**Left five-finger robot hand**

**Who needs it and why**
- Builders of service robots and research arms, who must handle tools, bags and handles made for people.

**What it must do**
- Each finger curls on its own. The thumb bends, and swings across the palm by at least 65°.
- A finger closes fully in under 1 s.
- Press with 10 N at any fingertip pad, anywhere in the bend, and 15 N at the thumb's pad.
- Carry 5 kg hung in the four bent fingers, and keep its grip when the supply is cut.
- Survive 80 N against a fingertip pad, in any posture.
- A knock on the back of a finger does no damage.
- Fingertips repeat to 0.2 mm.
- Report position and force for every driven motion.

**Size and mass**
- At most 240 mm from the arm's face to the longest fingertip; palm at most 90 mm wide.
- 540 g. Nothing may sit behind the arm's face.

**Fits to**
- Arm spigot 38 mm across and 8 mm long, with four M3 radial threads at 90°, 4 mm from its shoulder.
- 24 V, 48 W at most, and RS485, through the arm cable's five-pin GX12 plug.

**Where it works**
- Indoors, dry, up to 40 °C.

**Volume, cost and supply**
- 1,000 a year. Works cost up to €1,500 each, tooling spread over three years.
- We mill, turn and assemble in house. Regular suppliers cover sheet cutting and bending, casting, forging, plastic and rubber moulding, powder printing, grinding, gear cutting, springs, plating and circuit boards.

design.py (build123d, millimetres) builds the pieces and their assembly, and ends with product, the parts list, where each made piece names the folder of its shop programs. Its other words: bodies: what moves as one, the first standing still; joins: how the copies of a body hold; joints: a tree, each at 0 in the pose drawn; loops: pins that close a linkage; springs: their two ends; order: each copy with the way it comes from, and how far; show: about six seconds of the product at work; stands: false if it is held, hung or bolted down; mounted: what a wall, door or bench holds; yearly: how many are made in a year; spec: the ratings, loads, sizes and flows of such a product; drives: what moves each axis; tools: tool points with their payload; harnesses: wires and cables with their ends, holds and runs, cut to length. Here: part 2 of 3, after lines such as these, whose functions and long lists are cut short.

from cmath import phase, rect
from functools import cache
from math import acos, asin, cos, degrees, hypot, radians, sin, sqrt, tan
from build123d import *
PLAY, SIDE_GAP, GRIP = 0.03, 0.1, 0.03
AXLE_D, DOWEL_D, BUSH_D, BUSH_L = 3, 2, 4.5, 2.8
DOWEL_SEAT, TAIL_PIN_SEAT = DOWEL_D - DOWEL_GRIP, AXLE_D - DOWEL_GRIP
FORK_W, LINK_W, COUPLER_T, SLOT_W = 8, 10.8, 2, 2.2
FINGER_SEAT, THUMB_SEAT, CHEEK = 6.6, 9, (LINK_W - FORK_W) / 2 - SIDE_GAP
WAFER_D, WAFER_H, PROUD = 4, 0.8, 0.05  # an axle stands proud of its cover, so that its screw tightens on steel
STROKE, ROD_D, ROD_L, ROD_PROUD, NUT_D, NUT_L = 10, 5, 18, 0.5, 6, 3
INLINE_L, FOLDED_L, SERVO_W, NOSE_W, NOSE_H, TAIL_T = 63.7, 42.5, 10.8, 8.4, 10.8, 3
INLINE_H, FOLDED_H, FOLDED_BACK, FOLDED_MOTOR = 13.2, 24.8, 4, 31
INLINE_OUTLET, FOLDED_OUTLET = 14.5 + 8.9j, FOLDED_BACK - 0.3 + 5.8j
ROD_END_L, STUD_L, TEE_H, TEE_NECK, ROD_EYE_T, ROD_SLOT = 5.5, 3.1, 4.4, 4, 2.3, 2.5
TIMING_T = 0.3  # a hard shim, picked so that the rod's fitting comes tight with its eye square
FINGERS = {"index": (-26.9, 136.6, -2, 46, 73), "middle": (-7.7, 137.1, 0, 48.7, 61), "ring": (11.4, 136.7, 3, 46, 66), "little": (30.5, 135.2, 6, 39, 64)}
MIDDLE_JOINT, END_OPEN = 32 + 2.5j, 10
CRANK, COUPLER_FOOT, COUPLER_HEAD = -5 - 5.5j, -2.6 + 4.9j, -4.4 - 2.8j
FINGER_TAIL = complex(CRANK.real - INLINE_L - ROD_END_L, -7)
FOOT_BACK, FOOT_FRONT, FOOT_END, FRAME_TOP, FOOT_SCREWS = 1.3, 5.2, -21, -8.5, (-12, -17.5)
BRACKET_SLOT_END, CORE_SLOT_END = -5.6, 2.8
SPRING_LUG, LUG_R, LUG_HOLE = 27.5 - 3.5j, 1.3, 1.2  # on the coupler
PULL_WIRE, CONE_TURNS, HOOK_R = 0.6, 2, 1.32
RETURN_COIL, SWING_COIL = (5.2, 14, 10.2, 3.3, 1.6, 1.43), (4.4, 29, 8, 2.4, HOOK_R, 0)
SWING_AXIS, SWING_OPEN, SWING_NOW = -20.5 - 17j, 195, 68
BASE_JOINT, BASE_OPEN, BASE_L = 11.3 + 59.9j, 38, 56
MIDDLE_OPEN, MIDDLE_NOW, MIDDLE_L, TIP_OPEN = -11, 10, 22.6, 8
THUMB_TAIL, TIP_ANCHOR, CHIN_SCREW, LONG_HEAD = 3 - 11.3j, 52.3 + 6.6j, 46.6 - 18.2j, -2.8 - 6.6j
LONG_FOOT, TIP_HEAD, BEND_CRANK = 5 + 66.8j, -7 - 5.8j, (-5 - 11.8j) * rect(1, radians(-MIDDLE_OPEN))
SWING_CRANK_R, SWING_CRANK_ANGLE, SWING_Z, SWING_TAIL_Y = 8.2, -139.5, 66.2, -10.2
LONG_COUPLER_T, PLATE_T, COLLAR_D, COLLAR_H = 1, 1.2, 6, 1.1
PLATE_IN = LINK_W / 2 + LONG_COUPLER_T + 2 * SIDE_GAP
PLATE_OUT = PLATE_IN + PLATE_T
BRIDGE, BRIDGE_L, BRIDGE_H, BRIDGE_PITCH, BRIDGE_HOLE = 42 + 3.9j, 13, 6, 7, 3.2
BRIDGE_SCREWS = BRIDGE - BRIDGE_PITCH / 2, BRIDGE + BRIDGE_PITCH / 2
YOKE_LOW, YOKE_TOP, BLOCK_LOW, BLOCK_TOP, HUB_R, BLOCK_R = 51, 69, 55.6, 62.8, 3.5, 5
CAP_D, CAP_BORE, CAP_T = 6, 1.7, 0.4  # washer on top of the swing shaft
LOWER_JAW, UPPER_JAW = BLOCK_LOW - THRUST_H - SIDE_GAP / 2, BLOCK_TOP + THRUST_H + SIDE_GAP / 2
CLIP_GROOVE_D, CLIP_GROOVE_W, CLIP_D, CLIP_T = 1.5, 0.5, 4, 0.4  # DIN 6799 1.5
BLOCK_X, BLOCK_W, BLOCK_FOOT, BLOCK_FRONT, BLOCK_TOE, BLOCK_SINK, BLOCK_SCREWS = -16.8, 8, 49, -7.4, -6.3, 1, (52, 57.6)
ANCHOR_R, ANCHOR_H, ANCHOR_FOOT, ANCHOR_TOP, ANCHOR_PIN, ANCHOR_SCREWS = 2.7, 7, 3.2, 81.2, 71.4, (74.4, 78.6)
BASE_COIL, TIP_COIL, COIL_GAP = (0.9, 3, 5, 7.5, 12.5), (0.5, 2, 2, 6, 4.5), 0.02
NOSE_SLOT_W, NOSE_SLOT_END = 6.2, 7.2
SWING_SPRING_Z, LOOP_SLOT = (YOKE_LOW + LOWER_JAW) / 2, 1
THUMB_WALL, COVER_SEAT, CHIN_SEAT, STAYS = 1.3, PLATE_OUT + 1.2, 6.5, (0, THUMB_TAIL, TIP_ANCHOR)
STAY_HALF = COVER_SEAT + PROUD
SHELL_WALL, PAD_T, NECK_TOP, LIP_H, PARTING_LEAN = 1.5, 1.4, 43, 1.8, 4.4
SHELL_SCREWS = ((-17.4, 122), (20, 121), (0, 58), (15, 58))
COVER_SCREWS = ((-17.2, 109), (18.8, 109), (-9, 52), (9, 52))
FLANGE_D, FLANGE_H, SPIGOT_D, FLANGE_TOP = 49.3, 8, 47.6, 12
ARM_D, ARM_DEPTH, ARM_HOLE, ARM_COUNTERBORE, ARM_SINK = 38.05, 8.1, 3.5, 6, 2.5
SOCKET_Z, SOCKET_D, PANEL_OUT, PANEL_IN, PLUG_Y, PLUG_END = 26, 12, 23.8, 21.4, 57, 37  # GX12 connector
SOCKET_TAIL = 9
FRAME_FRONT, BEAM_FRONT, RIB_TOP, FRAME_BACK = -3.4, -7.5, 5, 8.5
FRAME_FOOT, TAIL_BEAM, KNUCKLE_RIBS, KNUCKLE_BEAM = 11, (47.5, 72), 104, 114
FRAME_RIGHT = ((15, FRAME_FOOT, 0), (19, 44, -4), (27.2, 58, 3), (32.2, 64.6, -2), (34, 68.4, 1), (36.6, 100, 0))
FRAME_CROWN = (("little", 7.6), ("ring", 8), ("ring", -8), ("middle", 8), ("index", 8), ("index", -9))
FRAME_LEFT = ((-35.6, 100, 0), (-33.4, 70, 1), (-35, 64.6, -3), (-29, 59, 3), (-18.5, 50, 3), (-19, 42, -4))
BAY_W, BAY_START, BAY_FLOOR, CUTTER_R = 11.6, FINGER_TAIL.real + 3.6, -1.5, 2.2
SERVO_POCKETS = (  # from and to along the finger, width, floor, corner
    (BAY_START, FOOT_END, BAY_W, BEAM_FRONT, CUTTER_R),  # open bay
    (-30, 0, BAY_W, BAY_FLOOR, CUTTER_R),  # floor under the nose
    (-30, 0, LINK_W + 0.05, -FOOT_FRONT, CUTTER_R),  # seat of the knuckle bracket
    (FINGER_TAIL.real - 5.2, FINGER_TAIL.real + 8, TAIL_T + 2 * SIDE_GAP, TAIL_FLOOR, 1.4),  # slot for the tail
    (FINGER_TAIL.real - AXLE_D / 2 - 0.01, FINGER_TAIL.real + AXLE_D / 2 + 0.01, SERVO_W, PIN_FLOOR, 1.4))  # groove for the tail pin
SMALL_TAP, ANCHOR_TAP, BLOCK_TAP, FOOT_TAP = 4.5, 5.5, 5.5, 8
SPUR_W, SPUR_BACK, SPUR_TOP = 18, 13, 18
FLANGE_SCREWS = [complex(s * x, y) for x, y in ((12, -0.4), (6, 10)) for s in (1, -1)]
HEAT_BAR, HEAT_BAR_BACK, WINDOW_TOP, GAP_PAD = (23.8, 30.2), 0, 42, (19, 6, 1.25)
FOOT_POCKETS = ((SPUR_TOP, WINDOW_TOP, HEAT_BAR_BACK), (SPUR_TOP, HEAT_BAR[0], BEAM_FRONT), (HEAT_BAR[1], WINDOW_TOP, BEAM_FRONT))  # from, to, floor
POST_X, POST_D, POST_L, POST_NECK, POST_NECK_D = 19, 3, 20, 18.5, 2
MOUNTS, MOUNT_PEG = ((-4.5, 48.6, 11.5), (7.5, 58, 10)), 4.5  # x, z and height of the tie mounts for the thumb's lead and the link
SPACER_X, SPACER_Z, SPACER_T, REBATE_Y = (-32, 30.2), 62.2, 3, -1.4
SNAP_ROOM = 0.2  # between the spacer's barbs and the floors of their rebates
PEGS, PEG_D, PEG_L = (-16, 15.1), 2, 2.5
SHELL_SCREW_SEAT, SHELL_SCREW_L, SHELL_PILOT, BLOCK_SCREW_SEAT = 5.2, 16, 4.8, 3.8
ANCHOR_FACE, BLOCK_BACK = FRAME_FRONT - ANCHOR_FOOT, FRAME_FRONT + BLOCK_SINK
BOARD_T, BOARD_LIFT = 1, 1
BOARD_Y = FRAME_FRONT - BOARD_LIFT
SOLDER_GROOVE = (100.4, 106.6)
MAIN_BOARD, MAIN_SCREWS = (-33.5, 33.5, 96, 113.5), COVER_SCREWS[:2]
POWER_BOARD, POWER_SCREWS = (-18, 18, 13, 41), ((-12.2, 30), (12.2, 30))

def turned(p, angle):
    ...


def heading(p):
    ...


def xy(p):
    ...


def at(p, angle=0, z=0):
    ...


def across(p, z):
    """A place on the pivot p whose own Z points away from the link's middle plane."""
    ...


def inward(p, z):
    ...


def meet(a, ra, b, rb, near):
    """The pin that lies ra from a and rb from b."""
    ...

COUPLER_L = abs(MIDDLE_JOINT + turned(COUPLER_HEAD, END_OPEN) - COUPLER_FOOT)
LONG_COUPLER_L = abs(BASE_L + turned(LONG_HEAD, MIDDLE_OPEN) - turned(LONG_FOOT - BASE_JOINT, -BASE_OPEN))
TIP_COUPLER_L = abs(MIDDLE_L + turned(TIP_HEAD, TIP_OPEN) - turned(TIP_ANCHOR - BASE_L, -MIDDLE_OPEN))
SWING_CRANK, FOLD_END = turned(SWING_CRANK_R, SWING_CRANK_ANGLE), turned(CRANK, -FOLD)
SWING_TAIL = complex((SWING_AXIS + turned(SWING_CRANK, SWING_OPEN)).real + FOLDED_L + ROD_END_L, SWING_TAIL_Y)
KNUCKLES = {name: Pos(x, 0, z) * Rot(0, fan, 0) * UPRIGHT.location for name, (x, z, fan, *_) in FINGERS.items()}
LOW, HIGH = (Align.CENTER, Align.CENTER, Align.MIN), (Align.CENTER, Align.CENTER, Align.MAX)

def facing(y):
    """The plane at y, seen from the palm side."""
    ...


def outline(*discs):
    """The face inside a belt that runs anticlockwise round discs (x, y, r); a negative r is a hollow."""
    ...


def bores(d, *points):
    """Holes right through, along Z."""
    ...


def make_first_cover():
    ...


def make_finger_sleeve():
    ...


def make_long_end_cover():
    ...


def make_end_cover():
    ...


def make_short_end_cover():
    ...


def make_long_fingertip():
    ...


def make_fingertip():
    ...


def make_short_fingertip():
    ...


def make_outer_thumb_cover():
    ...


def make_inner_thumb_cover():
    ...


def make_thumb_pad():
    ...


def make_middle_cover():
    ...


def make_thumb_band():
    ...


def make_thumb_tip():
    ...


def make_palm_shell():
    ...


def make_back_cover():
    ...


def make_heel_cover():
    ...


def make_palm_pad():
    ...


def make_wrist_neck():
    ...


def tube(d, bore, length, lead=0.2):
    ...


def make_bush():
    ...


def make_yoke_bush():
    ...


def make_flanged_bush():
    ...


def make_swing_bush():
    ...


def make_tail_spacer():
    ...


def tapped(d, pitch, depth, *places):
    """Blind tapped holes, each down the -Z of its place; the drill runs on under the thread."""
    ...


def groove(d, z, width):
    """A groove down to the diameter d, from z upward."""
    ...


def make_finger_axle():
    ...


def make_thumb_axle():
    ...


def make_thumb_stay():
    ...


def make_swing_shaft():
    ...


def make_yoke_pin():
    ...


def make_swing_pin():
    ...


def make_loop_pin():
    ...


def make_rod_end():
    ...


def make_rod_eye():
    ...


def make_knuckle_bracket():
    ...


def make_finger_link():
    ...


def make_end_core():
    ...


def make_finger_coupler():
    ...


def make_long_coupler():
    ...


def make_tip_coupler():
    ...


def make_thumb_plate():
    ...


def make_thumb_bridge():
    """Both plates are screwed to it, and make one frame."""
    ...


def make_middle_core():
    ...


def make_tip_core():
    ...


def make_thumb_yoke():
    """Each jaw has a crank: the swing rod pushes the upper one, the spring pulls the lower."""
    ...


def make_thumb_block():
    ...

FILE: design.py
def make_swing_anchor():
    x, y = xy(SWING_TAIL)
    with BuildPart() as part:
        extrude(Pos(0, 0, SWING_Z - ANCHOR_H / 2) * outline((x - ANCHOR_R, FRAME_FRONT, 0), (x, y, ANCHOR_R), (x + ANCHOR_R, FRAME_FRONT, 0)), ANCHOR_TOP - SWING_Z + ANCHOR_H / 2)
        for z, height in ((SWING_Z - TAIL_T / 2 - SIDE_GAP, TAIL_T + 2 * SIDE_GAP), (SWING_Z + ANCHOR_H / 2, 20)):
            with Locations((x, ANCHOR_FACE, z)):
                Box(10, 10, height, align=(Align.CENTER, Align.MAX, Align.MIN), mode=Mode.SUBTRACT)
        bores(TAIL_PIN_SEAT, SWING_TAIL)
        with Locations(facing(ANCHOR_FACE) * Pos(x, ANCHOR_PIN)):
            Cylinder(DOWEL_SEAT / 2, 2 * ANCHOR_FOOT, mode=Mode.SUBTRACT)
        with Locations(*[facing(ANCHOR_FACE) * Pos(x, z) for z in ANCHOR_SCREWS]):
            Cylinder(1.1, 2 * ANCHOR_FOOT, mode=Mode.SUBTRACT)
    return part.part


# Frame and wrist


def spot(place, *p):
    return tuple((place * Pos(*p)).position)


def bay_places(x):
    """Where the point x along each finger's line lies on the frame, and its lean."""
    return [Location(spot(k, x, 0, 0)[::2], 90 - FINGERS[name][2]) for name, k in KNUCKLES.items()]


def from_behind(y, x, z):
    return Location((x, y, z), (-90, 0, 0))


def from_palm(y, x, z):
    return Location((x, y, z), (90, 0, 0))


def make_palm_frame():
    top = [(*spot(KNUCKLES[name], FRAME_TOP, 0, beside)[::2], 0) for name, beside in FRAME_CROWN]
    with BuildPart() as part:
        extrude(facing(FRAME_BACK) * outline(*FRAME_RIGHT, *top, *FRAME_LEFT, (-FRAME_RIGHT[0][0], FRAME_FOOT, 0)), FRAME_BACK - BEAM_FRONT)
        for y0, y1, z0, z1 in ((BEAM_FRONT, FRAME_FRONT, 0, KNUCKLE_BEAM), (BEAM_FRONT, REBATE_Y, *SOLDER_GROOVE), (RIB_TOP, FRAME_BACK, 0, TAIL_BEAM[0]), (RIB_TOP, FRAME_BACK, TAIL_BEAM[1], KNUCKLE_RIBS)):
            with Locations((0, y0, z0)):
                Box(100, y1 - y0, z1 - z0, align=(Align.CENTER, Align.MIN, Align.MIN), mode=Mode.SUBTRACT)
        with Locations(*[from_palm(FRAME_FRONT, *p) for p in MAIN_SCREWS + POWER_SCREWS]):
            Cylinder(2.2, BOARD_LIFT, align=LOW)
        for x0, x1, width, floor, r in SERVO_POCKETS:
            with BuildSketch(facing(floor)):
                with Locations(*bay_places((x0 + x1) / 2)):
                    RectangleRounded(x1 - x0, width, r)
            extrude(amount=-20, mode=Mode.SUBTRACT)
        for low, high, floor in FOOT_POCKETS:
            with BuildSketch(facing(floor)):
                with Locations((0, (low + high) / 2)):
                    RectangleRounded(SPUR_W, high - low, CUTTER_R)
            extrude(amount=-20, mode=Mode.SUBTRACT)
        with Locations((0, RIB_TOP, FRAME_FOOT)):  # the spur spreads the flange's screws
            Box(SPUR_W, SPUR_BACK - RIB_TOP, SPUR_TOP - FRAME_FOOT, align=(Align.CENTER, Align.MIN, Align.MIN))
        with Locations(*[from_behind(FRAME_BACK, x, SPACER_Z) for x in PEGS]):
            Hole((PEG_D + SIDE_GAP) / 2, PEG_L + 0.5)
        with Locations(from_palm(FRAME_FRONT, POST_X, SWING_SPRING_Z)):
            Hole(POST_D / 2, POST_L)
        with Locations(*[from_palm(FRAME_FRONT, x, z) for x, z, _ in MOUNTS]):
            Hole(POST_D / 2, MOUNT_PEG + 0.5)
        with BuildSketch(facing(BLOCK_BACK)):
            with Locations((BLOCK_X, (BLOCK_FOOT + BLOCK_TOP) / 2 - 3)):
                RectangleRounded(BLOCK_W + 0.05, BLOCK_TOP - BLOCK_FOOT + 2 * CUTTER_R + 6, CUTTER_R)
        extrude(amount=5, mode=Mode.SUBTRACT)
        with BuildSketch(facing(REBATE_Y)):
            with Locations((SPACER_X[0] - 3, SPACER_Z - 1.6), (SPACER_X[1] + 3, SPACER_Z - 1.6)):
                RectangleRounded(10, 9, CUTTER_R)
        extrude(amount=5, mode=Mode.SUBTRACT)
        with Locations(*[from_palm(BEAM_FRONT, *spot(k, x, 0, 0)[::2]) for k in KNUCKLES.values() for x in FOOT_SCREWS]):
            CounterSinkHole(1.1, 2.3, 4, 90)
        with Locations(*[from_behind(FRAME_BACK, *p) for p in SHELL_SCREWS]):
            CounterBoreHole(1.2, 2.25, FRAME_BACK - SHELL_SCREW_SEAT)
        with Locations(*[from_palm(FRAME_FRONT, *p) for p in SHELL_SCREWS[:2]]):  # pilots for the shell's upper bosses
            Cylinder(SHELL_PILOT / 2, 5, align=LOW, mode=Mode.SUBTRACT)
        with Locations(*[from_behind(FRAME_BACK, BLOCK_X, z) for z in BLOCK_SCREWS]):
            CounterBoreHole(1.35, 2.4, FRAME_BACK - BLOCK_SCREW_SEAT)
        tapped(2, 0.4, SMALL_TAP, *[from_behind(FRAME_BACK, *p) for p in COVER_SCREWS], *[from_palm(BOARD_Y, *p) for p in MAIN_SCREWS + POWER_SCREWS])
        with Locations(from_palm(FRAME_FRONT, SWING_TAIL.real, ANCHOR_PIN)):
            Cylinder(DOWEL_D / 2 + 0.005, 30, mode=Mode.SUBTRACT)
        tapped(2, 0.4, ANCHOR_TAP, *[from_palm(FRAME_FRONT, SWING_TAIL.real, z) for z in ANCHOR_SCREWS])
        tapped(3, 0.5, FOOT_TAP, *[inward(p, FRAME_FOOT) for p in FLANGE_SCREWS])
    return part.part


def make_sensor_spacer():
    """Holds the servos' tail pins in their grooves; its legs snap round the frame, and two pegs place it"""
    leg, barb, catch, low = 1.1, 0.6, REBATE_Y - SNAP_ROOM, FRAME_FRONT
    left, right = ([(x, FRAME_BACK), (x, catch), (x - s * barb, catch), (x - s * barb, catch - 0.4), (x + s * 0.3, low), (x + s * leg, low), (x + s * leg, FRAME_BACK - 0.5), (x + s * 0.75, FRAME_BACK + 0.4), (x, FRAME_BACK + 1.1), (x - s * 7, FRAME_BACK + 3.8)] for x, s in ((SPACER_X[0] - SIDE_GAP, -1), (SPACER_X[1] + SIDE_GAP, 1)))
    with BuildPart() as part:
        with BuildSketch():
            Polygon(*right, *left[::-1], align=None)
            with Locations(*[(spot(k, *xy(FINGER_TAIL))[0], FRAME_BACK) for k in KNUCKLES.values()]):
                RectangleRounded(TAIL_T + 0.8, 4.4, 0.3, mode=Mode.SUBTRACT)
        extrude(amount=SPACER_T / 2, both=True)
        with Locations(*[from_palm(FRAME_BACK + 1, x, 0) for x in PEGS]):
            add(dowel(PEG_D, PEG_L + 1))
    return part.part


def make_wrist_flange():
    with BuildPart() as part:
        with BuildSketch(Plane.XZ) as profile:
            Polygon((0, ARM_DEPTH), (ARM_D / 2, ARM_DEPTH), (ARM_D / 2, 0), (FLANGE_D / 2, 0), (FLANGE_D / 2, FLANGE_H), (SPIGOT_D / 2, FLANGE_H), (SPIGOT_D / 2, FLANGE_TOP), (0, FLANGE_TOP), align=None)
            chamfer([v for v in profile.vertices() if v.X > 1 and round(v.Y, 3) in (0, FLANGE_TOP)], 0.5)
        revolve()
        with BuildSketch(Plane.XY.offset(FRAME_FOOT)):  # seat of the frame's foot
            with Locations((0, (FRAME_FRONT + SPUR_BACK) / 2)):
                RectangleRounded(2 * (FRAME_RIGHT[0][0] + CUTTER_R), SPUR_BACK - FRAME_FRONT + 0.05, CUTTER_R)
        extrude(amount=5, mode=Mode.SUBTRACT)
        with Locations((0, PANEL_IN + SIDE_GAP, FLANGE_H)):  # a flat clocks the neck
            Box(40, 10, 10, align=(Align.CENTER, Align.MIN, Align.MIN), mode=Mode.SUBTRACT)
        with Locations(*[inward(p, ARM_DEPTH) for p in FLANGE_SCREWS]):
            CounterSinkHole(1.7, 3.45, 5, 90)
        with Locations(*[Rot(0, 0, a) * from_palm(-FLANGE_D / 2, 0, FLANGE_H / 2) for a in range(0, 360, 90)]):
            CounterBoreHole(ARM_HOLE / 2, ARM_COUNTERBORE / 2, ARM_SINK, 8)
    return part.part


def board(edges, screws):
    left, right, low, high = edges
    with BuildPart() as part:
        with BuildSketch():
            with Locations(((left + right) / 2, (low + high) / 2)):
                RectangleRounded(right - left, high - low, 1)
            with Locations(*screws):
                Circle(1.1, mode=Mode.SUBTRACT)
        extrude(amount=BOARD_T)
    return part.part


def make_main_board():
    return board(MAIN_BOARD, MAIN_SCREWS)


def make_power_board():
    return board(POWER_BOARD, POWER_SCREWS)


# Bought units. A servo lies along X from its tail pivot; its rod's origin is the rod's face.


def length_of_case(x0, x1, low, height, width, r):
    with BuildSketch(Plane.YZ.offset(x0)) as shape:
        with Locations((low + height / 2, 0)):
            RectangleRounded(height, width, r)
    extrude(shape.sketch, x1 - x0)


def lying(d, x0, x1, y=0, mode=Mode.ADD):
    with Locations((x0, y, 0)):
        Cylinder(d / 2, x1 - x0, rotation=(0, 90, 0), align=LOW, mode=mode)


def nose_and_tail(length, eye, neck, plane=Plane.XY):
    """Screw housing with its guide cap and four corner screws, the rod's bore, and the tail eye."""
    face = length - ROD_PROUD
    length_of_case(10, face - 4.7, -4.4, NOSE_H, NOSE_W, 1.5)
    length_of_case(face - 5, face - 4, -4.2, NOSE_H - 0.4, NOSE_W - 0.4, 1.3)
    length_of_case(face - 4.5, face, -4.4, NOSE_H, NOSE_W, 1.5)
    with Locations(*[(face, y, z) for y in (-3.1, 5.1) for z in (-2.9, 2.9)]):
        Cylinder(0.95, 1.4, rotation=(0, 90, 0), mode=Mode.SUBTRACT)
        Cylinder(0.75, 1, rotation=(0, 90, 0), align=HIGH)
    extrude(plane * outline((0, 0, eye), (neck, -2.5, 0), (neck, 2.5, 0)), TAIL_T / 2, both=True)
    with Locations(plane):
        Cylinder((AXLE_D + PLAY) / 2, SERVO_W, mode=Mode.SUBTRACT)
    lying(ROD_D + 2 * PLAY, length - ROD_L, length, mode=Mode.SUBTRACT)
    lying(NUT_D + 2 * PLAY, length - ROD_L, length - ROD_L + NUT_L + STROKE, mode=Mode.SUBTRACT)


def make_finger_servo():
    with BuildPart() as part:
        lying(8, 4.2, 5.2)
        length_of_case(5.2, 7, -5.4, INLINE_H, SERVO_W, 2.5)  # force sensor
        length_of_case(7, 43, -5, INLINE_H - 0.8, SERVO_W - 0.8, 2.2)
        for x0, x1 in ((7.2, 17.4), *((18.2 + 2 * k, 19.4 + 2 * k) for k in range(5)), (28.2, 39), (39.2, 43.6)):  # ribbed motor housing, gearbox
            length_of_case(x0, x1, -5.4, INLINE_H, SERVO_W, 2.5)
        for x, low, height, width, r in ((43.6, -5.4, INLINE_H, SERVO_W, 2.5), (46.6, -4.3, NOSE_H - 0.2, NOSE_W - 0.2, 1.5)):
            with BuildSketch(Plane.YZ.offset(x)):
                with Locations((low + height / 2, 0)):
                    RectangleRounded(height, width, r)
        loft(ruled=True)
        length_of_case(7.2, INLINE_OUTLET.real, 5, INLINE_OUTLET.imag - 3.6, 4.4, 2)  # lead outlet
        nose_and_tail(INLINE_L, 3.5, 4.5)
    return part.part


def folded_servo(eye_plane):
    with BuildPart() as part:
        length_of_case(FOLDED_BACK, 12, -4.4, FOLDED_H, SERVO_W, 4.4)
        lying(SERVO_W - 0.8, 12, FOLDED_MOTOR, FOLDED_H - 9.8)
        for x0, x1 in ((12, 16), *((16.8 + 2 * k, 18 + 2 * k) for k in range(4)), (24.8, FOLDED_MOTOR)):
            length_of_case(x0, x1, FOLDED_H - 4.4 - INLINE_H, INLINE_H, SERVO_W, 4.4)
        lying(3, FOLDED_OUTLET.real, FOLDED_BACK, FOLDED_OUTLET.imag)
        nose_and_tail(FOLDED_L, 3, FOLDED_BACK + 0.5, eye_plane)
    return part.part


def make_bend_servo():
    return folded_servo(Plane.XY)


def make_swing_servo():
    return folded_servo(Plane.XZ)


def make_finger_rod():
    with BuildPart() as part:
        lying(ROD_D, -ROD_L, 0)
        lying(NUT_D, -ROD_L, NUT_L - ROD_L)
        lying(3, -3, 0, mode=Mode.SUBTRACT)
    return part.part


make_bend_rod = make_swing_rod = make_finger_rod


def make_socket():
    with BuildPart() as part:
        Cylinder(SOCKET_D / 2, 6.5, align=HIGH)
        Cylinder(4.5, SOCKET_TAIL, align=HIGH)
        Cylinder(7.5, 1.5, align=LOW)
        Cylinder(SOCKET_D / 2, 8, align=LOW)
        with Locations((0, 0, 1)):
            Cylinder(4.6, 8, align=LOW, mode=Mode.SUBTRACT)
    return part.part


def make_socket_nut():
    with BuildPart() as part:
        with BuildSketch():
            RegularPolygon(7, 6, major_radius=False)
            Circle(SOCKET_D / 2, mode=Mode.SUBTRACT)
        extrude(amount=2.5)
    return part.part


def make_plug():
    elbow = PLUG_Y - PANEL_OUT
    with BuildPart() as part:
        with BuildSketch(Plane.XY.offset(3)):
            Circle(7.5)
            with PolarLocations(7.9, 12):
                Circle(0.9, mode=Mode.SUBTRACT)
        extrude(amount=9)
        Cylinder(SOCKET_D / 2, 8, align=LOW, mode=Mode.SUBTRACT)
        with Locations((0, 0, 1.5)):
            Cylinder(4.55, elbow - 1.5, align=LOW)
        with BuildSketch(Plane.XY.offset(elbow)):
            Polygon((-6, 0), (PLUG_END, 0), (PLUG_END, 3.4), (PLUG_END - 8, 3.4), (PLUG_END - 11, 4.6), (18, 4.6), (18, 5.6), (-4, 5.6), (-6, 3.6), align=None)
        revolve(axis=Axis((0, 0, elbow), (1, 0, 0)))
        with Locations((PLUG_END - 3, 0, elbow)):  # cable clamp
            Box(4.5, 4.6, 11)
            with Locations((0, 0, 4), (0, 0, -4)):
                Cylinder(1.3, 7.4, rotation=(90, 0, 0))
    return part.part


def make_gap_pad():
    with BuildPart() as part:
        Box(*GAP_PAD, align=LOW)
    return part.part


def tie_mount(height):
    with BuildPart() as part:
        Box(5, 3.4, height, align=LOW)
        Cylinder(POST_D / 2 + 0.05, MOUNT_PEG, align=HIGH)
        with Locations((0, 0, height - 1.2)):
            Box(3, 10, 1.6, align=HIGH, mode=Mode.SUBTRACT)
    return part.part


def make_spring_post():
    with BuildPart() as part:
        add(dowel(POST_D, POST_L))
        groove(POST_NECK_D, POST_NECK - 0.5, 1)
    return part.part


def make_clip():
    with BuildPart() as part:
        with BuildSketch():
            Circle(CLIP_D / 2)
            Circle(CLIP_GROOVE_D / 2, mode=Mode.SUBTRACT)
            Rectangle(CLIP_D, 0.85 * CLIP_GROOVE_D, align=(Align.MIN, Align.CENTER), mode=Mode.SUBTRACT)
        extrude(amount=CLIP_T)
    return part.part


def dowel(d, length):
    with BuildPart() as part:
        Cylinder(d / 2, length, align=LOW)
        chamfer(part.edges().filter_by(GeomType.CIRCLE), d / 10)
    return part.part


def cap_screw(d, length, head):
    with BuildPart() as part:
        Cylinder(head / 2, d, align=LOW)
        Cylinder(d / 2, length, align=HIGH)
        with BuildSketch(Plane.XY.offset(d)):
            RegularPolygon(0.39 * d, 6, major_radius=False)
        extrude(amount=-0.55 * d, mode=Mode.SUBTRACT)
    return part.part


def pan_screw(d, length, head, height):
    with BuildPart() as part:
        Cylinder(head / 2, height, align=LOW)
        fillet(part.edges().sort_by(Axis.Z)[-1], height / 2)
        Cylinder(d / 2, length, align=HIGH)
        with Locations(Pos(0, 0, height), Pos(0, 0, height) * Rot(0, 0, 90)):
            Box(d, d / 4, height, mode=Mode.SUBTRACT)
    return part.part


def button_screw(d, length, head, height):
    with BuildPart() as part:
        Cylinder(head / 2, height, align=LOW)
        fillet(part.edges().sort_by(Axis.Z)[-1], 0.85 * height)
        Cylinder(d / 2, length, align=HIGH)
        with BuildSketch(Plane.XY.offset(height)):
            RegularPolygon(d / 3, 6, major_radius=False)
        extrude(amount=-0.4 * d, mode=Mode.SUBTRACT)
    return part.part


def countersunk_screw(d, length):
    with BuildPart() as part:
        Cone(d / 2, 1.12 * d, 0.62 * d, align=HIGH)
        Cylinder(d / 2, length, align=HIGH)
        with BuildSketch():
            RegularPolygon(d / 3, 6, major_radius=False)
        extrude(amount=-0.44 * d, mode=Mode.SUBTRACT)
    return part.part


# Where the links stand


def servo_places(plane, tail, pin):
    """The case and the rod's face of a servo between two pivots."""
    case = plane * at(tail, heading(pin - tail))
    return case, case * Pos(abs(pin - tail) - ROD_END_L, 0, 0)


class Finger:
    def __init__(self, name):
        bend = FINGERS[name][4]
        foot = turned(COUPLER_FOOT, -bend)
        head = meet(MIDDLE_JOINT, abs(COUPLER_HEAD), foot, COUPLER_L, MIDDLE_JOINT - 5j)
        self.name, self.knuckle = name, KNUCKLES[name]
        self.first = self.knuckle * at(0, bend)
        self.end = self.first * at(MIDDLE_JOINT, heading((head - MIDDLE_JOINT) / COUPLER_HEAD))
        self.coupler = self.first * at(foot, heading(head - foot))
        pull = foot + turned(SPRING_LUG, heading(head - foot)) - CRANK
        self.spring, self.spring_span = self.first * at(CRANK, heading(pull)), abs(pull)
        self.case, self.rod = servo_places(self.knuckle, FINGER_TAIL, turned(CRANK, bend))
        self.out = abs(turned(CRANK, bend) - FINGER_TAIL) - ROD_END_L - INLINE_L

class Thumb:
    def __init__(self):
        bend, swing = MIDDLE_OPEN + MIDDLE_NOW, SWING_OPEN + SWING_NOW
        head = BASE_L + turned(LONG_HEAD, bend)
        foot = meet(0, abs(LONG_FOOT - BASE_JOINT), head, LONG_COUPLER_L, 9j)
        anchor = turned(TIP_ANCHOR - BASE_L, -bend)
        tip_head = meet(MIDDLE_L, abs(TIP_HEAD), anchor, TIP_COUPLER_L, MIDDLE_L - 9j)
        bend_pin, swing_pin = BASE_L + turned(BEND_CRANK, bend), SWING_AXIS + turned(SWING_CRANK, swing)
        self.yoke = at(SWING_AXIS, swing)
        self.plane = self.yoke * Plane.XZ.location
        self.base_angle, self.tip_angle = heading((LONG_FOOT - BASE_JOINT) / foot), heading((tip_head - MIDDLE_L) / TIP_HEAD)
        self.base = self.plane * at(BASE_JOINT, self.base_angle)
        self.middle = self.base * at(BASE_L, bend)
        self.tip = self.middle * at(MIDDLE_L, self.tip_angle)
        self.long_coupler = self.base * at(foot, heading(head - foot))
        self.tip_coupler = self.middle * at(anchor, heading(tip_head - anchor))
        self.case, self.rod = servo_places(self.base, THUMB_TAIL, bend_pin)
        self.swing_case, self.swing_rod = servo_places(Pos(0, 0, SWING_Z), SWING_TAIL, swing_pin)
        pull = complex(POST_X, FRAME_BACK - POST_NECK) - swing_pin
        self.spring, self.spring_span = at(swing_pin, heading(pull), SWING_SPRING_Z), abs(pull)
        self.out = abs(bend_pin - THUMB_TAIL) - ROD_END_L - FOLDED_L
        self.swing_out = abs(swing_pin - SWING_TAIL) - ROD_END_L - FOLDED_L


fingers, thumb = [Finger(name) for name in FINGERS], Thumb()
index, middle, ring, little = fingers


# Springs as they are fitted


def hook(plane, r, shank):
    """A hook round the plane's origin, whose shank runs along X."""
    bend = complex(sqrt(r * (r + 2 * PULL_WIRE)), -PULL_WIRE)
    with BuildLine(plane) as wire:
        Line((shank, 0), (bend.real, 0))
        TangentArc((bend.real, 0), xy(rect(r, phase(bend))), tangent=(-1, 0))
        ThreePointArc(xy(rect(r, phase(bend))), (0, -r), xy(turned(r, 120)))
    with BuildSketch(Plane(plane.from_local_coords((shank, 0)), z_dir=plane.x_dir)) as section:
        Circle(PULL_WIRE / 2)
    sweep(section.sketch, wire.line)


def extension_spring(coil, span):
    """It lies along X from its near anchor, with its hooks crossed."""
    d, turns, near, far, far_r, short = coil
    start, end, r, w = near, span - far, d / 2, PULL_WIRE
    cone, tip = (end - start) * CONE_TURNS / (turns + 2 * CONE_TURNS), far_r + w / 2
    with BuildPart() as part:
        with BuildSketch():
            Polygon((start, 0), (start + w, 0), (start + w, tip - w), (start + cone, r - w), (end - cone, r - w), (end - w, tip - w), (end - w, 0),
                    (end, 0), (end, tip), (end - cone, r), (start + cone, r), (start, tip), align=None)
        revolve(axis=Axis.X)
        hook(Plane.XY, HOOK_R, near + w / 2)
        hook(Plane((span - short, 0, 0), (-1, 0, 0), (0, 1, 0)), far_r, far - short + w / 2)
    return part.part


def return_spring(finger):
    """Pulls 5.2 N on the open finger, 11.4 N on the closed one: 740 MPa in the coils, 1040 MPa in the far hook."""
    return extension_spring(RETURN_COIL, finger.spring_span)


def leg_lean(coil, leg, wall):
    """The angle between a leg and a wall, so far from the coil's axis, on which its end bears."""
    wire, r = coil[:2]
    return degrees(asin((wall - wire / 2) / hypot(r, leg))) - heading(complex(leg, r))


# Where the wire runs onto each coil and off it, clockwise. The base spring bears on the yoke and on a tail spacer with
# 81 to 44 N mm, the tip spring on the middle cover and in the tip core's slot with 13 to 4.5 N mm; both close the thumb.
BASE_WRAP = 180 - leg_lean(BASE_COIL, BASE_COIL[3], BASE_JOINT.real - NOSE_SLOT_END), thumb.base_angle + heading(THUMB_TAIL) + degrees(acos((BASE_COIL[1] + (COLLAR_D + BASE_COIL[0]) / 2) / abs(THUMB_TAIL)))
TIP_WRAP = 90 - leg_lean(TIP_COIL, TIP_COIL[3], 3.6), thumb.tip_angle + leg_lean(TIP_COIL, TIP_COIL[4], CORE_SLOT_END)


def winding(coil, wrap):
    """The angle that is wound, and the root and the end of each leg."""
    wire, r, turns, *legs = coil
    angle = 360 * turns + wrap[0] - wrap[1]
    half = angle / 360 * (wire + COIL_GAP) / 2
    return angle, [[Vector(*xy(turned(complex(r, -s * out), a)), s * half) for out in (0, leg)] for a, leg, s in zip(wrap, legs, (-1, 1))]


def torsion_spring(coil, wrap):
    (wire, r, *_), legs = coil, winding(coil, wrap)[1]
    with BuildPart() as part:
        with BuildSketch():
            Circle(r + wire / 2 + COIL_GAP)
            Circle(r - wire / 2 - COIL_GAP, mode=Mode.SUBTRACT)
        extrude(amount=legs[1][0].Z + wire / 2 + COIL_GAP, both=True)
        for root, end in legs:
            with Locations(Plane(root, z_dir=end - root)):
                Cylinder(wire / 2, (end - root).length, align=LOW)
    return part.part


def make_base_spring():
    return torsion_spring(BASE_COIL, BASE_WRAP)


def make_tip_spring():
    return torsion_spring(TIP_COIL, TIP_WRAP)


def make_swing_spring():
    """Pulls 5.8 N on the open thumb, 13.4 N on the opposed one; its long hook keeps the coils clear of the yoke's crank."""
    return extension_spring(SWING_COIL, thumb.spring_span)


def way(place, *v):
    return list((place * Pos(*v)).position - place.position)


SIDES, ON_ROD, ON_WASHER = (1, -1), Plane.YZ.location, Plane.YZ.offset(TIMING_T).location
RODS = [f.rod for f in fingers] + [thumb.swing_rod, thumb.rod]
BASE_SPRING, TIP_SPRING = thumb.plane * at(BASE_JOINT), thumb.middle * at(MIDDLE_L)
SOCKET = from_behind(PANEL_OUT, 0, SOCKET_Z)
AXLES = [(place, 1) for f in fingers for place in (f.first, f.first * at(MIDDLE_JOINT))] + [(thumb.middle * at(MIDDLE_L), -1)]
FORKS = [place for f in fingers for place in (f.knuckle, f.end)] + [thumb.tip]
COUPLER_PINS = [place for f in fingers for place in (f.knuckle * at(COUPLER_FOOT), f.end * at(COUPLER_HEAD))] + [thumb.tip * at(TIP_HEAD)]

if __name__ == "__main__":
    knuckle_bracket, finger_link, end_core, finger_coupler = make_knuckle_bracket(), make_finger_link(), make_end_core(), make_finger_coupler()
    first_cover, finger_sleeve, usual_end_cover, usual_fingertip = make_first_cover(), make_finger_sleeve(), make_end_cover(), make_fingertip()
    finger_servo, rod, rod_end, rod_eye = make_finger_servo(), make_finger_rod(), make_rod_end(), make_rod_eye()
    bush, flanged_bush, finger_axle, thumb_axle, thumb_stay = make_bush(), make_flanged_bush(), make_finger_axle(), make_thumb_axle(), make_thumb_stay()
    thumb_plate, long_coupler, tail_spacer = make_thumb_plate(), make_long_coupler(), make_tail_spacer()
    swing_bush, timing_washer = make_swing_bush(), tube(ROD_D, 3.05, TIMING_T, 0)
    clip, bridge_screw = make_clip(), button_screw(3, 6, 5.7, 1.65)
    coupler_pin, crank_pin, tail_pin = dowel(DOWEL_D, 8), dowel(DOWEL_D, 12), dowel(AXLE_D, 8)
    axle_screw, small_screw, shell_screw = pan_screw(1.6, 3, WAFER_D, WAFER_H), pan_screw(2, 5, 4, 1.6), pan_screw(2.2, SHELL_SCREW_L, 4.2, 1.8)
    bracket_screw, flange_screw, block_screw, anchor_screw = countersunk_screw(2, 6), countersunk_screw(3, 10), cap_screw(2.5, 10, 4.5), cap_screw(2, 8, 3.8)
    assembly = Compound(children=[
        Location() * make_palm_frame(),  # Palm frame-1
        Location() * make_wrist_flange(),  # Wrist flange-1
        Location() * make_wrist_neck(),  # Wrist neck-1
        Location() * make_palm_shell(),  # Palm shell-1
        Location() * make_palm_pad(),  # Palm pad-1
        Location() * make_back_cover(),  # Back cover-1
        Location() * make_heel_cover(),  # Heel cover-1
        Pos(0, 0, SPACER_Z) * make_sensor_spacer(),  # Sensor spacer-1
        from_palm(BOARD_Y, 0, 0) * make_main_board(),  # Main board-1
        from_palm(BOARD_Y, 0, 0) * make_power_board(),  # Power board-1
        from_palm(FRAME_FRONT, 0, sum(HEAT_BAR) / 2) * make_gap_pad(),  # Gap pad-1
        from_palm(FRAME_BACK, POST_X, SWING_SPRING_Z) * make_spring_post(),  # Spring post-1
        from_palm(FRAME_FRONT, *MOUNTS[0][:2]) * tie_mount(MOUNTS[0][2]),  # Lead mount-1
        from_palm(FRAME_FRONT, *MOUNTS[1][:2]) * Rot(0, 0, 90) * tie_mount(MOUNTS[1][2]),  # Link mount-1
        SOCKET * make_socket(),  # Socket-1
        from_palm(PANEL_IN, 0, SOCKET_Z) * make_socket_nut(),  # Socket nut-1
        SOCKET * make_plug(),  # Plug-1
        *[inward(p, ARM_DEPTH) * flange_screw for p in FLANGE_SCREWS],  # Flange screw
        *[from_behind(SHELL_SCREW_SEAT, *p) * shell_screw for p in SHELL_SCREWS],  # Shell screw
        *[from_behind(FRAME_BACK + SHELL_WALL, *p) * small_screw for p in COVER_SCREWS],  # Cover screw
        *[from_palm(BOARD_Y - BOARD_T, *p) * small_screw for p in MAIN_SCREWS + POWER_SCREWS],  # Board screw
        *[f.knuckle * knuckle_bracket for f in fingers],  # Knuckle bracket
        *[f.knuckle * from_behind(-BEAM_FRONT, x, 0) * bracket_screw for f in fingers for x in FOOT_SCREWS],  # Bracket screw
        *[f.first * finger_link for f in fingers],  # Finger link
        *[f.first * first_cover for f in fingers],  # First cover
        *[f.first * finger_sleeve for f in fingers],  # Finger sleeve
        *[f.coupler * finger_coupler for f in fingers],  # Finger coupler
        *[f.end * end_core for f in fingers],  # End core
        *[f.end * usual_end_cover for f in (index, ring)],  # End cover
        *[f.end * usual_fingertip for f in (index, ring)],  # Fingertip
        middle.end * make_long_end_cover(),  # Long end cover-1
        middle.end * make_long_fingertip(),  # Long fingertip-1
        little.end * make_short_end_cover(),  # Short end cover-1
        little.end * make_short_fingertip(),  # Short fingertip-1
        *[f.case * finger_servo for f in fingers],  # Finger servo
        *[f.rod * rod for f in fingers],  # Finger rod
        *[place * ON_ROD * timing_washer for place in RODS],  # Timing washer
        *[f.rod * ON_WASHER * rod_end for f in fingers],  # Rod end
        *[place * Pos(0, 0, -4) * tail_pin for place in [f.case for f in fingers] + [thumb.swing_case]],  # Tail pin
        *[f.first * at(CRANK, 0, -6) * crank_pin for f in fingers],  # Crank pin
        index.spring * return_spring(index),  # Index spring-1
        middle.spring * return_spring(middle),  # Middle spring-1
        ring.spring * return_spring(ring),  # Ring spring-1
        little.spring * return_spring(little),  # Little spring-1
        thumb.middle * at(BEND_CRANK, 0, -5) * dowel(DOWEL_D, 10),  # Bend pin-1
        *[place * Pos(0, 0, -4) * coupler_pin for place in COUPLER_PINS],  # Coupler pin
        *[place * inward(0, s * FORK_W / 2) * bush for place in FORKS for s in SIDES],  # Bush
        *[place * inward(0, s * LINK_W / 2) * finger_axle for place, s in AXLES],  # Finger axle
        *[place * across(0, -s * (FINGER_SEAT + PROUD)) * axle_screw for place, s in AXLES],  # Axle screw
        Location() * make_thumb_block(),  # Thumb block-1
        *[from_behind(BLOCK_SCREW_SEAT, BLOCK_X, z) * block_screw for z in BLOCK_SCREWS],  # Block screw
        Location() * make_swing_anchor(),  # Swing anchor-1
        from_behind(ANCHOR_FACE, SWING_TAIL.real, ANCHOR_PIN) * dowel(DOWEL_D, 6),  # Anchor pin-1
        *[from_palm(ANCHOR_FACE, SWING_TAIL.real, z) * anchor_screw for z in ANCHOR_SCREWS],  # Anchor screw
        *[place * swing_bush for place in (at(SWING_AXIS, 0, BLOCK_LOW), inward(SWING_AXIS, BLOCK_TOP))],  # Swing bush
        thumb.plane * inward(BASE_JOINT, LINK_W / 2) * make_yoke_bush(),  # Yoke bush-1
        BASE_SPRING * make_base_spring(),  # Base spring-1
        thumb.yoke * make_thumb_yoke(),  # Thumb yoke-1
        thumb.yoke * Pos(0, 0, YOKE_LOW) * make_swing_shaft(),  # Swing shaft-1
        thumb.yoke * Pos(0, 0, YOKE_TOP) * tube(CAP_D, CAP_BORE, CAP_T, 0),  # Shaft cap-1
        thumb.yoke * Pos(0, 0, YOKE_TOP + CAP_T) * axle_screw,  # Shaft screw-1
        thumb.yoke * inward(SWING_CRANK, LOWER_JAW) * make_loop_pin(),  # Loop pin-1
        thumb.spring * make_swing_spring(),  # Swing spring-1
        thumb.yoke * across(SWING_CRANK, UPPER_JAW) * make_swing_pin(),  # Swing pin-1
        thumb.plane * inward(LONG_FOOT, PLATE_IN) * make_yoke_pin(),  # Yoke pin-1
        thumb.plane * at(LONG_FOOT, -90, -PLATE_IN - CLIP_T) * clip,  # Clip-1
        *[thumb.yoke * at(SWING_CRANK, 90, z) * clip for z in (YOKE_LOW - CLIP_T, YOKE_TOP)],  # Clip
        thumb.swing_case * Rot(90, 0, 0) * make_swing_servo(),  # Swing servo-1
        thumb.swing_rod * rod,  # Swing rod-1
        thumb.case * make_bend_servo(),  # Bend servo-1
        thumb.rod * rod,  # Bend rod-1
        *[place * ON_WASHER * rod_eye for place in (thumb.swing_rod, thumb.rod)],  # Rod eye
        *[thumb.base * Pos(0, 0, s * (PLATE_IN + PLATE_T / 2)) * thumb_plate for s in SIDES],  # Thumb plate
        *[thumb.base * across(p, s * PLATE_IN) * flanged_bush for s in SIDES for p in (0, BASE_L)],  # Flanged bush
        thumb.base * at(BRIDGE) * make_thumb_bridge(),  # Thumb bridge-1
        *[thumb.base * across(p, s * PLATE_OUT) * bridge_screw for s in SIDES for p in BRIDGE_SCREWS],  # Bridge screw
        *[thumb.base * at(p) * thumb_stay for p in STAYS],  # Thumb stay
        *[thumb.base * across(THUMB_TAIL, s * PLATE_IN) * tail_spacer for s in SIDES],  # Tail spacer
        thumb.base * make_outer_thumb_cover(),  # Outer thumb cover-1
        thumb.base * make_inner_thumb_cover(),  # Inner thumb cover-1
        thumb.base * make_thumb_pad(),  # Thumb pad-1
        *[thumb.base * across(p, s * STAY_HALF) * axle_screw for s in SIDES for p in STAYS],  # Stay screw
        thumb.base * across(CHIN_SCREW, -CHIN_SEAT) * pan_screw(1.7, 10, 3.2, 1.4),  # Chin screw-1
        *[thumb.long_coupler * Pos(0, 0, s * (PLATE_IN - SIDE_GAP - LONG_COUPLER_T / 2)) * long_coupler for s in SIDES],  # Long coupler
        thumb.middle * make_middle_core(),  # Middle core-1
        thumb.middle * make_middle_cover(),  # Middle cover-1
        thumb.middle * make_thumb_band(),  # Thumb band-1
        *[thumb.middle * inward(p, -THUMB_SEAT) * thumb_axle for p in (0, LONG_HEAD)],  # Thumb axle
        *[thumb.middle * across(p, THUMB_SEAT + PROUD) * axle_screw for p in (0, LONG_HEAD)],  # Axle screw
        thumb.tip_coupler * make_tip_coupler(),  # Tip coupler-1
        TIP_SPRING * make_tip_spring(),  # Tip spring-1
        thumb.tip * make_tip_core(),  # Tip core-1
        thumb.tip * make_thumb_tip(),  # Thumb tip-1
    ])


def copies(piece, *numbers):
    return [f"{piece}-{n}" for n in numbers]


def made(material, finish, *names, **more):
    return {name: {"folder": name.lower().replace(" ", "_"), "material": material, "finish": finish} | more for name in names}


def thread(d, pitch, start, end, male=False):
    return [{"male": male, "d": d, "pitch": pitch, "from": start, "to": end}]


def servo(name, title, grams):
    return {f"{name} servo": {"bought": title, "material": "aluminium", "finish": "aluminium", "grams": grams - 3},
            f"{name} rod": {"bought": title, "material": "stainless steel", "finish": "stainless steel", "grams": 3, "threads": thread(3, 0.5, [0, 0, 0], [-3, 0, 0])}}


def hard_pin(d, length):
    return {"bought": f"hardened stainless dowel pin ISO 8734, {d} m6 x {length}", "material": "stainless steel 420", "finish": "stainless steel", "grams": round(0.0061 * d * d * length, 2)}


def pull_spring(coil, rate, initial, grams):
    d, turns, near, far = coil[:4]
    free = near + (turns + 2 * CONE_TURNS + 1) * PULL_WIRE + far
    return {"bought": f"extension spring EN 13906-2 with coned ends and crossed hooks, one long, music wire {PULL_WIRE}, {d} across, {turns + 2 * CONE_TURNS} coils, {free:.1f} free between its anchors, {rate} N/mm, {initial} N initial tension",
            "material": "spring steel", "finish": "steel", "grams": grams}


def hinge(name, on, moves, place, span=None):
    return {"name": name, "type": "hinge", "on": on, "moves": moves, "at": spot(place), "axis": way(place, 0, 0, 1)} | ({"range": span} if span else {})


def stroke(name, on, case, out, **more):
    return [hinge(f"{name} tail", on, f"{name} servo", case),
            {"name": name, "type": "slide", "on": f"{name} servo", "moves": f"{name} rod", "at": spot(case), "axis": way(case, 1, 0, 0), "range": [round(-out, 2), round(STROKE - out, 2)]} | more]


def loop(a, b, place):
    return {"between": [a, b], "at": spot(place), "axis": way(place, 0, 0, 1)}


def wound(copy, place, coil, wrap, *between):
    return {"copy": copy} | {end: [body, spot(place, *leg[1])] for end, body, leg in zip(("from", "to"), between, winding(coil, wrap)[1])}


def put(names, place=Location(), *moves):
    """A step of the assembly; the moves lead out from the piece's seat, in the axes of place."""
    step = {"put": [names] if isinstance(names, str) else names}
    if len(moves) == 1:
        return step | {"from": list(Vector(way(place, *moves[0])).normalized()), "travel": round(hypot(*moves[0]))}
    return step | ({"path": [way(place, *move) for move in moves]} if moves else {})


def group(name, steps, place, *moves):
    return [{"group": name, "steps": steps}, put(f"@{name}", place, *moves)]


def bushes(fork):
    return [put(f"Bush-{2 * fork - (s > 0)}", FORKS[fork - 1], (0, 0, 8 * s)) for s in SIDES]


def axle_steps(n):
    place, s = AXLES[n - 1]
    return [put(f"Finger axle-{n}", place, (0, 0, 20 * s)), put(f"Axle screw-{n}", place, (0, 0, -10 * s))]


def coated(cover, rubber):
    return [put(cover), {"put": [rubber], "in_place": "poured"}]  # the TPE is injected onto the cover in a second mould


def fitted(servo, rod, fitting, n):
    return [put([servo, rod]), put(f"Timing washer-{n}", RODS[n - 1], (8, 0, 0)), put(fitting, RODS[n - 1], (8, 0, 0))]


def finger_steps(n, f):
    drive = [*fitted(f"Finger servo-{n}", f"Finger rod-{n}", f"Rod end-{n}", n), put(f"Tail pin-{n}", f.case, (0, 0, 12))]
    bracket = [put(f"Knuckle bracket-{n}"), *bushes(2 * n - 1), put(f"Finger coupler-{n}", f.knuckle, (0, 10, 0)), put(f"Coupler pin-{2 * n - 1}", f.knuckle, (0, 0, 12)),
               {"put": [f"{f.name.title()} spring-1"], "in_place": "threaded"}]  # its hook is turned into the coupler's lug; it stays slack until the knuckle is pinned
    steps = [put(f"Finger link-{n}"), *group(f"{f.name} bracket", bracket, f.first, (-45, 0, 0)),
             *group(f"{f.name} drive", drive, f.first, (-14, 0, 0)), put(f"Crank pin-{n}", f.first, (0, 0, -16)),
             *group(f"{f.name} cover", coated(f"First cover-{n}", f"Finger sleeve-{n}"), f.first, (2.6, 0.73, 0), (42, 0, 0)), *axle_steps(2 * n - 1),
             *group(f"{f.name} core", [put(f"End core-{n}"), *bushes(2 * n)], f.end, (20, 0, 0)), *axle_steps(2 * n), put(f"Coupler pin-{2 * n}", f.end, (0, 0, 16))]
    return [*group(f"{f.name} finger", steps, f.knuckle, (0, -16, 0), (100, 0, 0)), put(copies("Bracket screw", 2 * n - 1, 2 * n), WORLD, (0, -10, 0))]


WORLD = Location()
ENDS = [("End cover-1", "Fingertip-1"), ("Long end cover-1", "Long fingertip-1"), ("End cover-2", "Fingertip-2"), ("Short end cover-1", "Short fingertip-1")]

bodies, joints, loops, springs = {"palm": ["Palm frame-1"]}, [], [], []
joins = [["Palm pad-1", "Palm shell-1", "glue"], ["Sensor spacer-1", "Palm frame-1", "snap"], ["Tail pin-5", "Swing anchor-1", "press"], ["Anchor pin-1", "Swing anchor-1", "press"],
         ["Gap pad-1", "Palm frame-1", "glue"], *[[peg, "Palm frame-1", "press"] for peg in ("Spring post-1", "Lead mount-1", "Link mount-1")], *[[f"Swing bush-{n}", "Thumb block-1", "press"] for n in (1, 2)]]
for n, (f, (cover, tip)) in enumerate(zip(fingers, ENDS), 1):
    first, end, link, spring = f"{f.name} first segment", f"{f.name} end segment", f"{f.name} coupler", f"{f.name.title()} spring-1"
    bodies |= {first: [f"Finger link-{n}", f"First cover-{n}", f"Finger sleeve-{n}", f"Crank pin-{n}", spring, *copies("Finger axle", 2 * n - 1, 2 * n), *copies("Axle screw", 2 * n - 1, 2 * n)],
               end: [f"End core-{n}", cover, tip, f"Coupler pin-{2 * n}", *copies("Bush", 4 * n - 1, 4 * n)],
               link: [f"Finger coupler-{n}"], f"{f.name} servo": [f"Finger servo-{n}"], f"{f.name} rod": [f"Finger rod-{n}", f"Timing washer-{n}", f"Rod end-{n}"]}
    joints += [*stroke(f.name, "palm", f.case, f.out), hinge(f"{f.name} knuckle", "palm", first, f.first), hinge(f"{f.name} middle joint", first, end, f.end), hinge(f"{f.name} coupler foot", "palm", link, f.coupler)]
    loops += [loop(f"{f.name} rod", first, f.first * at(CRANK)), loop(link, end, f.end * at(COUPLER_HEAD))]
    joins += [[f"Finger sleeve-{n}", f"First cover-{n}", "overmould"], [tip, cover, "overmould"], [cover, f"End core-{n}", "glue"]]
    joins += [[pressed, f"Finger link-{n}", "press"] for pressed in copies("Finger axle", 2 * n - 1, 2 * n)]
    springs.append({"copy": spring, "from": [first, spot(f.spring)], "to": [link, spot(f.spring, f.spring_span, 0, 0)]})
for k, fork in enumerate([f"{piece}-{n}" for n in range(1, 5) for piece in ("Knuckle bracket", "End core")] + ["Tip core-1"], 1):
    joins += [[pressed, fork, "press"] for pressed in (f"Coupler pin-{k}", *copies("Bush", 2 * k - 1, 2 * k))]

bodies |= {
    "thumb yoke": ["Thumb yoke-1", "Swing shaft-1", "Shaft cap-1", "Shaft screw-1", "Swing pin-1", "Loop pin-1", "Yoke pin-1", *copies("Clip", 1, 2, 3), "Yoke bush-1", "Base spring-1"],
    "thumb swing servo": ["Swing servo-1"], "thumb swing rod": ["Swing rod-1", "Timing washer-5", "Rod eye-1"],
    "thumb first segment": [*copies("Thumb plate", 1, 2), "Thumb bridge-1", *copies("Bridge screw", 1, 2, 3, 4), *copies("Flanged bush", 1, 2, 3, 4), *copies("Thumb stay", 1, 2, 3), *copies("Tail spacer", 1, 2), *copies("Stay screw", *range(1, 7)), "Outer thumb cover-1", "Inner thumb cover-1", "Thumb pad-1", "Chin screw-1"],
    "thumb middle segment": ["Middle core-1", "Middle cover-1", "Thumb band-1", "Bend pin-1", "Tip spring-1", "Finger axle-9", *copies("Thumb axle", 1, 2), *copies("Axle screw", 9, 10, 11)],
    "thumb end segment": ["Tip core-1", "Thumb tip-1", "Coupler pin-9", *copies("Bush", 17, 18)],
    "thumb bend servo": ["Bend servo-1"], "thumb bend rod": ["Bend rod-1", "Timing washer-6", "Rod eye-2"],
    "outer thumb coupler": ["Long coupler-1"], "inner thumb coupler": ["Long coupler-2"], "thumb tip coupler": ["Tip coupler-1"]}
joints += [*stroke("thumb swing", "palm", thumb.swing_case, thumb.swing_out), hinge("thumb swing axis", "palm", "thumb yoke", thumb.yoke * Pos(0, 0, BASE_JOINT.imag)),
           hinge("thumb base joint", "thumb yoke", "thumb first segment", thumb.base), *stroke("thumb bend", "thumb first segment", thumb.case, thumb.out, after={f.name: round(0.1 - f.out, 2) for f in (index, middle)}),
           hinge("thumb middle joint", "thumb first segment", "thumb middle segment", thumb.middle), hinge("thumb end joint", "thumb middle segment", "thumb end segment", thumb.tip),
           *[hinge(f"{side} thumb coupler foot", "thumb yoke", f"{side} thumb coupler", thumb.long_coupler) for side in ("outer", "inner")],
           hinge("thumb tip coupler foot", "thumb first segment", "thumb tip coupler", thumb.tip_coupler)]
loops += [loop("thumb swing rod", "thumb yoke", thumb.yoke * at(SWING_CRANK, 0, SWING_Z)), loop("thumb bend rod", "thumb middle segment", thumb.middle * at(BEND_CRANK)),
          *[loop(f"{side} thumb coupler", "thumb middle segment", thumb.middle * at(LONG_HEAD)) for side in ("outer", "inner")], loop("thumb tip coupler", "thumb end segment", thumb.tip * at(TIP_HEAD))]
joins += [*[[f"{piece}-1", "Thumb yoke-1", "press"] for piece in ("Swing shaft", "Yoke bush")], *[[pin, "Middle core-1", "press"] for pin in ("Bend pin-1", "Finger axle-9")],
          *[[pressed, f"Thumb plate-{n}", "press"] for n in (1, 2) for pressed in (f"Tail spacer-{n}", *copies("Flanged bush", 2 * n - 1, 2 * n))],
          ["Thumb band-1", "Middle cover-1", "overmould"], ["Thumb tip-1", "Tip core-1", "glue"], *[["Thumb pad-1", f"{side} thumb cover-1", "glue"] for side in ("Inner", "Outer")]]
springs += [{"copy": "Swing spring-1", "from": ["thumb yoke", spot(thumb.spring)], "to": ["palm", spot(thumb.spring, thumb.spring_span, 0, 0)]},
            wound("Base spring-1", BASE_SPRING, BASE_COIL, BASE_WRAP, "thumb yoke", "thumb first segment"), wound("Tip spring-1", TIP_SPRING, TIP_COIL, TIP_WRAP, "thumb middle segment", "thumb end segment")]

frame_steps = [put("Thumb bridge-1")]
for n, s in enumerate(SIDES, 1):
    plate = [put(f"Thumb plate-{n}"), put([*copies("Flanged bush", 2 * n - 1, 2 * n), f"Tail spacer-{n}"], thumb.base, (0, 0, -8 * s))]
    frame_steps += [*group(f"plate {n}", plate, thumb.base, (0, 0, 14 * s)), put(copies("Bridge screw", 2 * n - 1, 2 * n), thumb.base, (0, 0, 10 * s))]

thumb_steps = [
    put("Middle core-1"),
    *group("bend drive", fitted("Bend servo-1", "Bend rod-1", "Rod eye-2", 6), thumb.rod, (-15, 0, 0)), put("Bend pin-1", thumb.middle, (0, 0, 14)),
    *group("thumb end", [put("Tip core-1"), *bushes(9), put("Tip coupler-1", thumb.tip_coupler, (-10, 0, 0)), put("Coupler pin-9", thumb.tip, (0, 0, 12)), put("Tip spring-1", thumb.tip, (0, 12, 0))], thumb.middle, (0, 25, 0)),
    *group("middle cover", coated("Middle cover-1", "Thumb band-1"), thumb.middle, (52, 6, 0)), *axle_steps(9),
    *group("thumb frame", frame_steps, thumb.base, (0, 30, 0)),
    put("Thumb axle-1", thumb.middle, (0, 0, -22)), put("Axle screw-10", thumb.middle, (0, 0, 10)), put(copies("Thumb stay", 2, 3), thumb.base, (0, 0, 22)),
    put(copies("Long coupler", 1, 2), thumb.long_coupler, (-6, -1, 0), (-60, 0, 0)), put("Thumb axle-2", thumb.middle, (0, 0, -22)), put("Axle screw-11", thumb.middle, (0, 0, 10)),
    put("Inner thumb cover-1", thumb.base, (0, 0, -16)), put(copies("Stay screw", 5, 6), thumb.base, (0, 0, -16)), put("Thumb tip-1", thumb.tip, (28, 0, 0))]

# The thumb goes on with its outer cover off. It comes in tipped outward, with its tail spacer above the base spring's relaxed
# leg, and is then rocked upright: the spacer lands on the leg and winds it up, in sight of the fitter.
ROCKED_IN = {"turn": {"at": spot(thumb.plane, 55, BASE_JOINT.imag), "axis": way(thumb.plane, 0, 0, -1), "angle": 24}}
thumb_fitting = [
    {"group": "thumb", "steps": thumb_steps}, put("@thumb", thumb.plane, (40, 0, 0)) | ROCKED_IN,
    put(["Thumb stay-1", "Yoke pin-1"], thumb.base, (0, 0, 25)), put("Clip-1", WORLD, (0, 0, 8)), put("Outer thumb cover-1", thumb.base, (0, 0, 16)),
    put(copies("Stay screw", 1, 2, 3), thumb.base, (0, 0, 8)), put(["Stay screw-4", "Chin screw-1"], thumb.base, (0, 0, -16)), put("Thumb pad-1", thumb.base, (0, 3, 0), (45, 0, 0), (40, 10, 0))]

swing_steps = [
    put("Thumb block-1"), put("Swing bush-1", WORLD, (0, 0, -12)), put("Swing bush-2", WORLD, (0, 0, 8)),
    *group("yoke", [put("Thumb yoke-1"), put("Base spring-1", thumb.yoke, (12, 0, 0)), put("Yoke bush-1", thumb.plane, (0, 0, 14)),
                    put("Loop pin-1", thumb.yoke, (0, 0, 6), (0, -10, 0)), put("Clip-2", thumb.yoke, (0, -8, 0))], thumb.yoke, (20, 0, 0)),
    put("Swing shaft-1", WORLD, (0, 0, -22)), put("Shaft cap-1", WORLD, (0, 0, 6)), put("Shaft screw-1", WORLD, (0, 0, 8))]

order = [
    put("Palm frame-1"), put(["Spring post-1", "Lead mount-1", "Link mount-1", "Gap pad-1"], WORLD, (0, -20, 0)),
    *group("swing joint", swing_steps, WORLD, (0, -20, 0)), put(copies("Block screw", 1, 2), WORLD, (0, 20, 0)),
    *group("swing drive", [*fitted("Swing servo-1", "Swing rod-1", "Rod eye-1", 5), put("Swing anchor-1", WORLD, (12, 0, 0)), put("Tail pin-5", WORLD, (0, 0, -12))], WORLD, (14, 0, 0), (0, -30, 0)),
    put("Anchor pin-1", WORLD, (0, -20, 0)), put(copies("Anchor screw", 1, 2), WORLD, (0, -20, 0)),
    put("Swing pin-1", thumb.yoke, (0, 0, -7), (0, -12, 0)), put("Clip-3", thumb.yoke, (0, -8, 0)), put("Swing spring-1", WORLD, (10, 0, 0), (0, -20, 0)),
    put(["Main board-1", "Power board-1"], WORLD, (0, -20, 0)), put(copies("Board screw", 1, 2, 3, 4), WORLD, (0, -12, 0)),
    *[step for n, f in enumerate(fingers, 1) for step in finger_steps(n, f)],
    put("Sensor spacer-1", WORLD, (0, 20, 0)),
    put("Palm shell-1", WORLD, (0, -30, 0), (0, -6, -13), (0, -30, 0)), put(copies("Shell screw", 1, 2, 3, 4), WORLD, (0, 25, 0)),
    *[step for f, pair in zip(fingers, ENDS) for step in group(f"{f.name} tip", coated(*pair), f.end, (16, 0, 0), (0, -40, 0))],
    put("Palm pad-1", WORLD, (0, -8, 0), (0, 0, -90)),
    *thumb_fitting,
    *group("neck", [put("Wrist neck-1"), put("Socket-1", WORLD, (0, 16, 0)), put("Socket nut-1", WORLD, (0, -10, 0), (0, 0, -30))], WORLD, (0, 0, -40)),
    put("Wrist flange-1", WORLD, (0, 0, -12)), put(copies("Flange screw", 1, 2, 3, 4), WORLD, (0, 0, -20)),
    put("Back cover-1", WORLD, (0, 30, 0)), put("Heel cover-1", WORLD, (0, 30, 0)), put(copies("Cover screw", 1, 2, 3, 4), WORLD, (0, 15, 0)), put("Plug-1", WORLD, (0, 15, 0))]

OUT = {f.name: f.out for f in fingers} | {"thumb bend": thumb.out, "thumb swing": thumb.swing_out}


def gesture(seconds, *strokes):
    """How far the rods are out: index, middle, ring, little, thumb bend, thumb swing."""
    return {"move": {name: round(s - out, 2) for (name, out), s in zip(OUT.items(), strokes)}, "seconds": seconds}


def tie(copy, mount, bundle_r, direction):
    x, z, height = mount
    return {"tie": copy, "at": [x, FRAME_FRONT - height - bundle_r, z], "along": direction}


def servo_lead(name, on, case, outlet, out, board, port, *run):
    """A servo's own lead, stripped of its jacket, cut to length and crimped."""
    return {"name": name, "after": "Sensor spacer-1" if board == "Main board-1" else "Palm pad-1",
            "ends": {"servo": {"on": on, "by": "lead", "at": spot(case, *xy(outlet)), "out": way(case, out, 0, 0), "pitch": 0.5}, "port": {"board": board, "ref": port, "keyed": "by the lead's length"}},
            "runs": [["servo", *run, "port"]],
            "wires": [[net.format(port=port), f"port.{n}", f"servo.{n}", f"AWG28 {colour} silicone", amps] for n, (net, colour, amps) in enumerate(SERVO_WIRES, 1)]}


SERVO_WIRES = (("GND", "black", 0.8), ("+8V_{port}", "red", 0.8), ("SERVO_TX", "yellow", 0.01), ("SERVO_RX", "blue", 0.01))
BUS_WIRES = (("BUS_A", "white", 0.06), ("BUS_B", "green", 0.06))
LINK_WIRES = (*[("GND", "black", 2.1)] * 2, *[("+8V", "red", 2.1)] * 2, *SERVO_WIRES[2:], *BUS_WIRES)
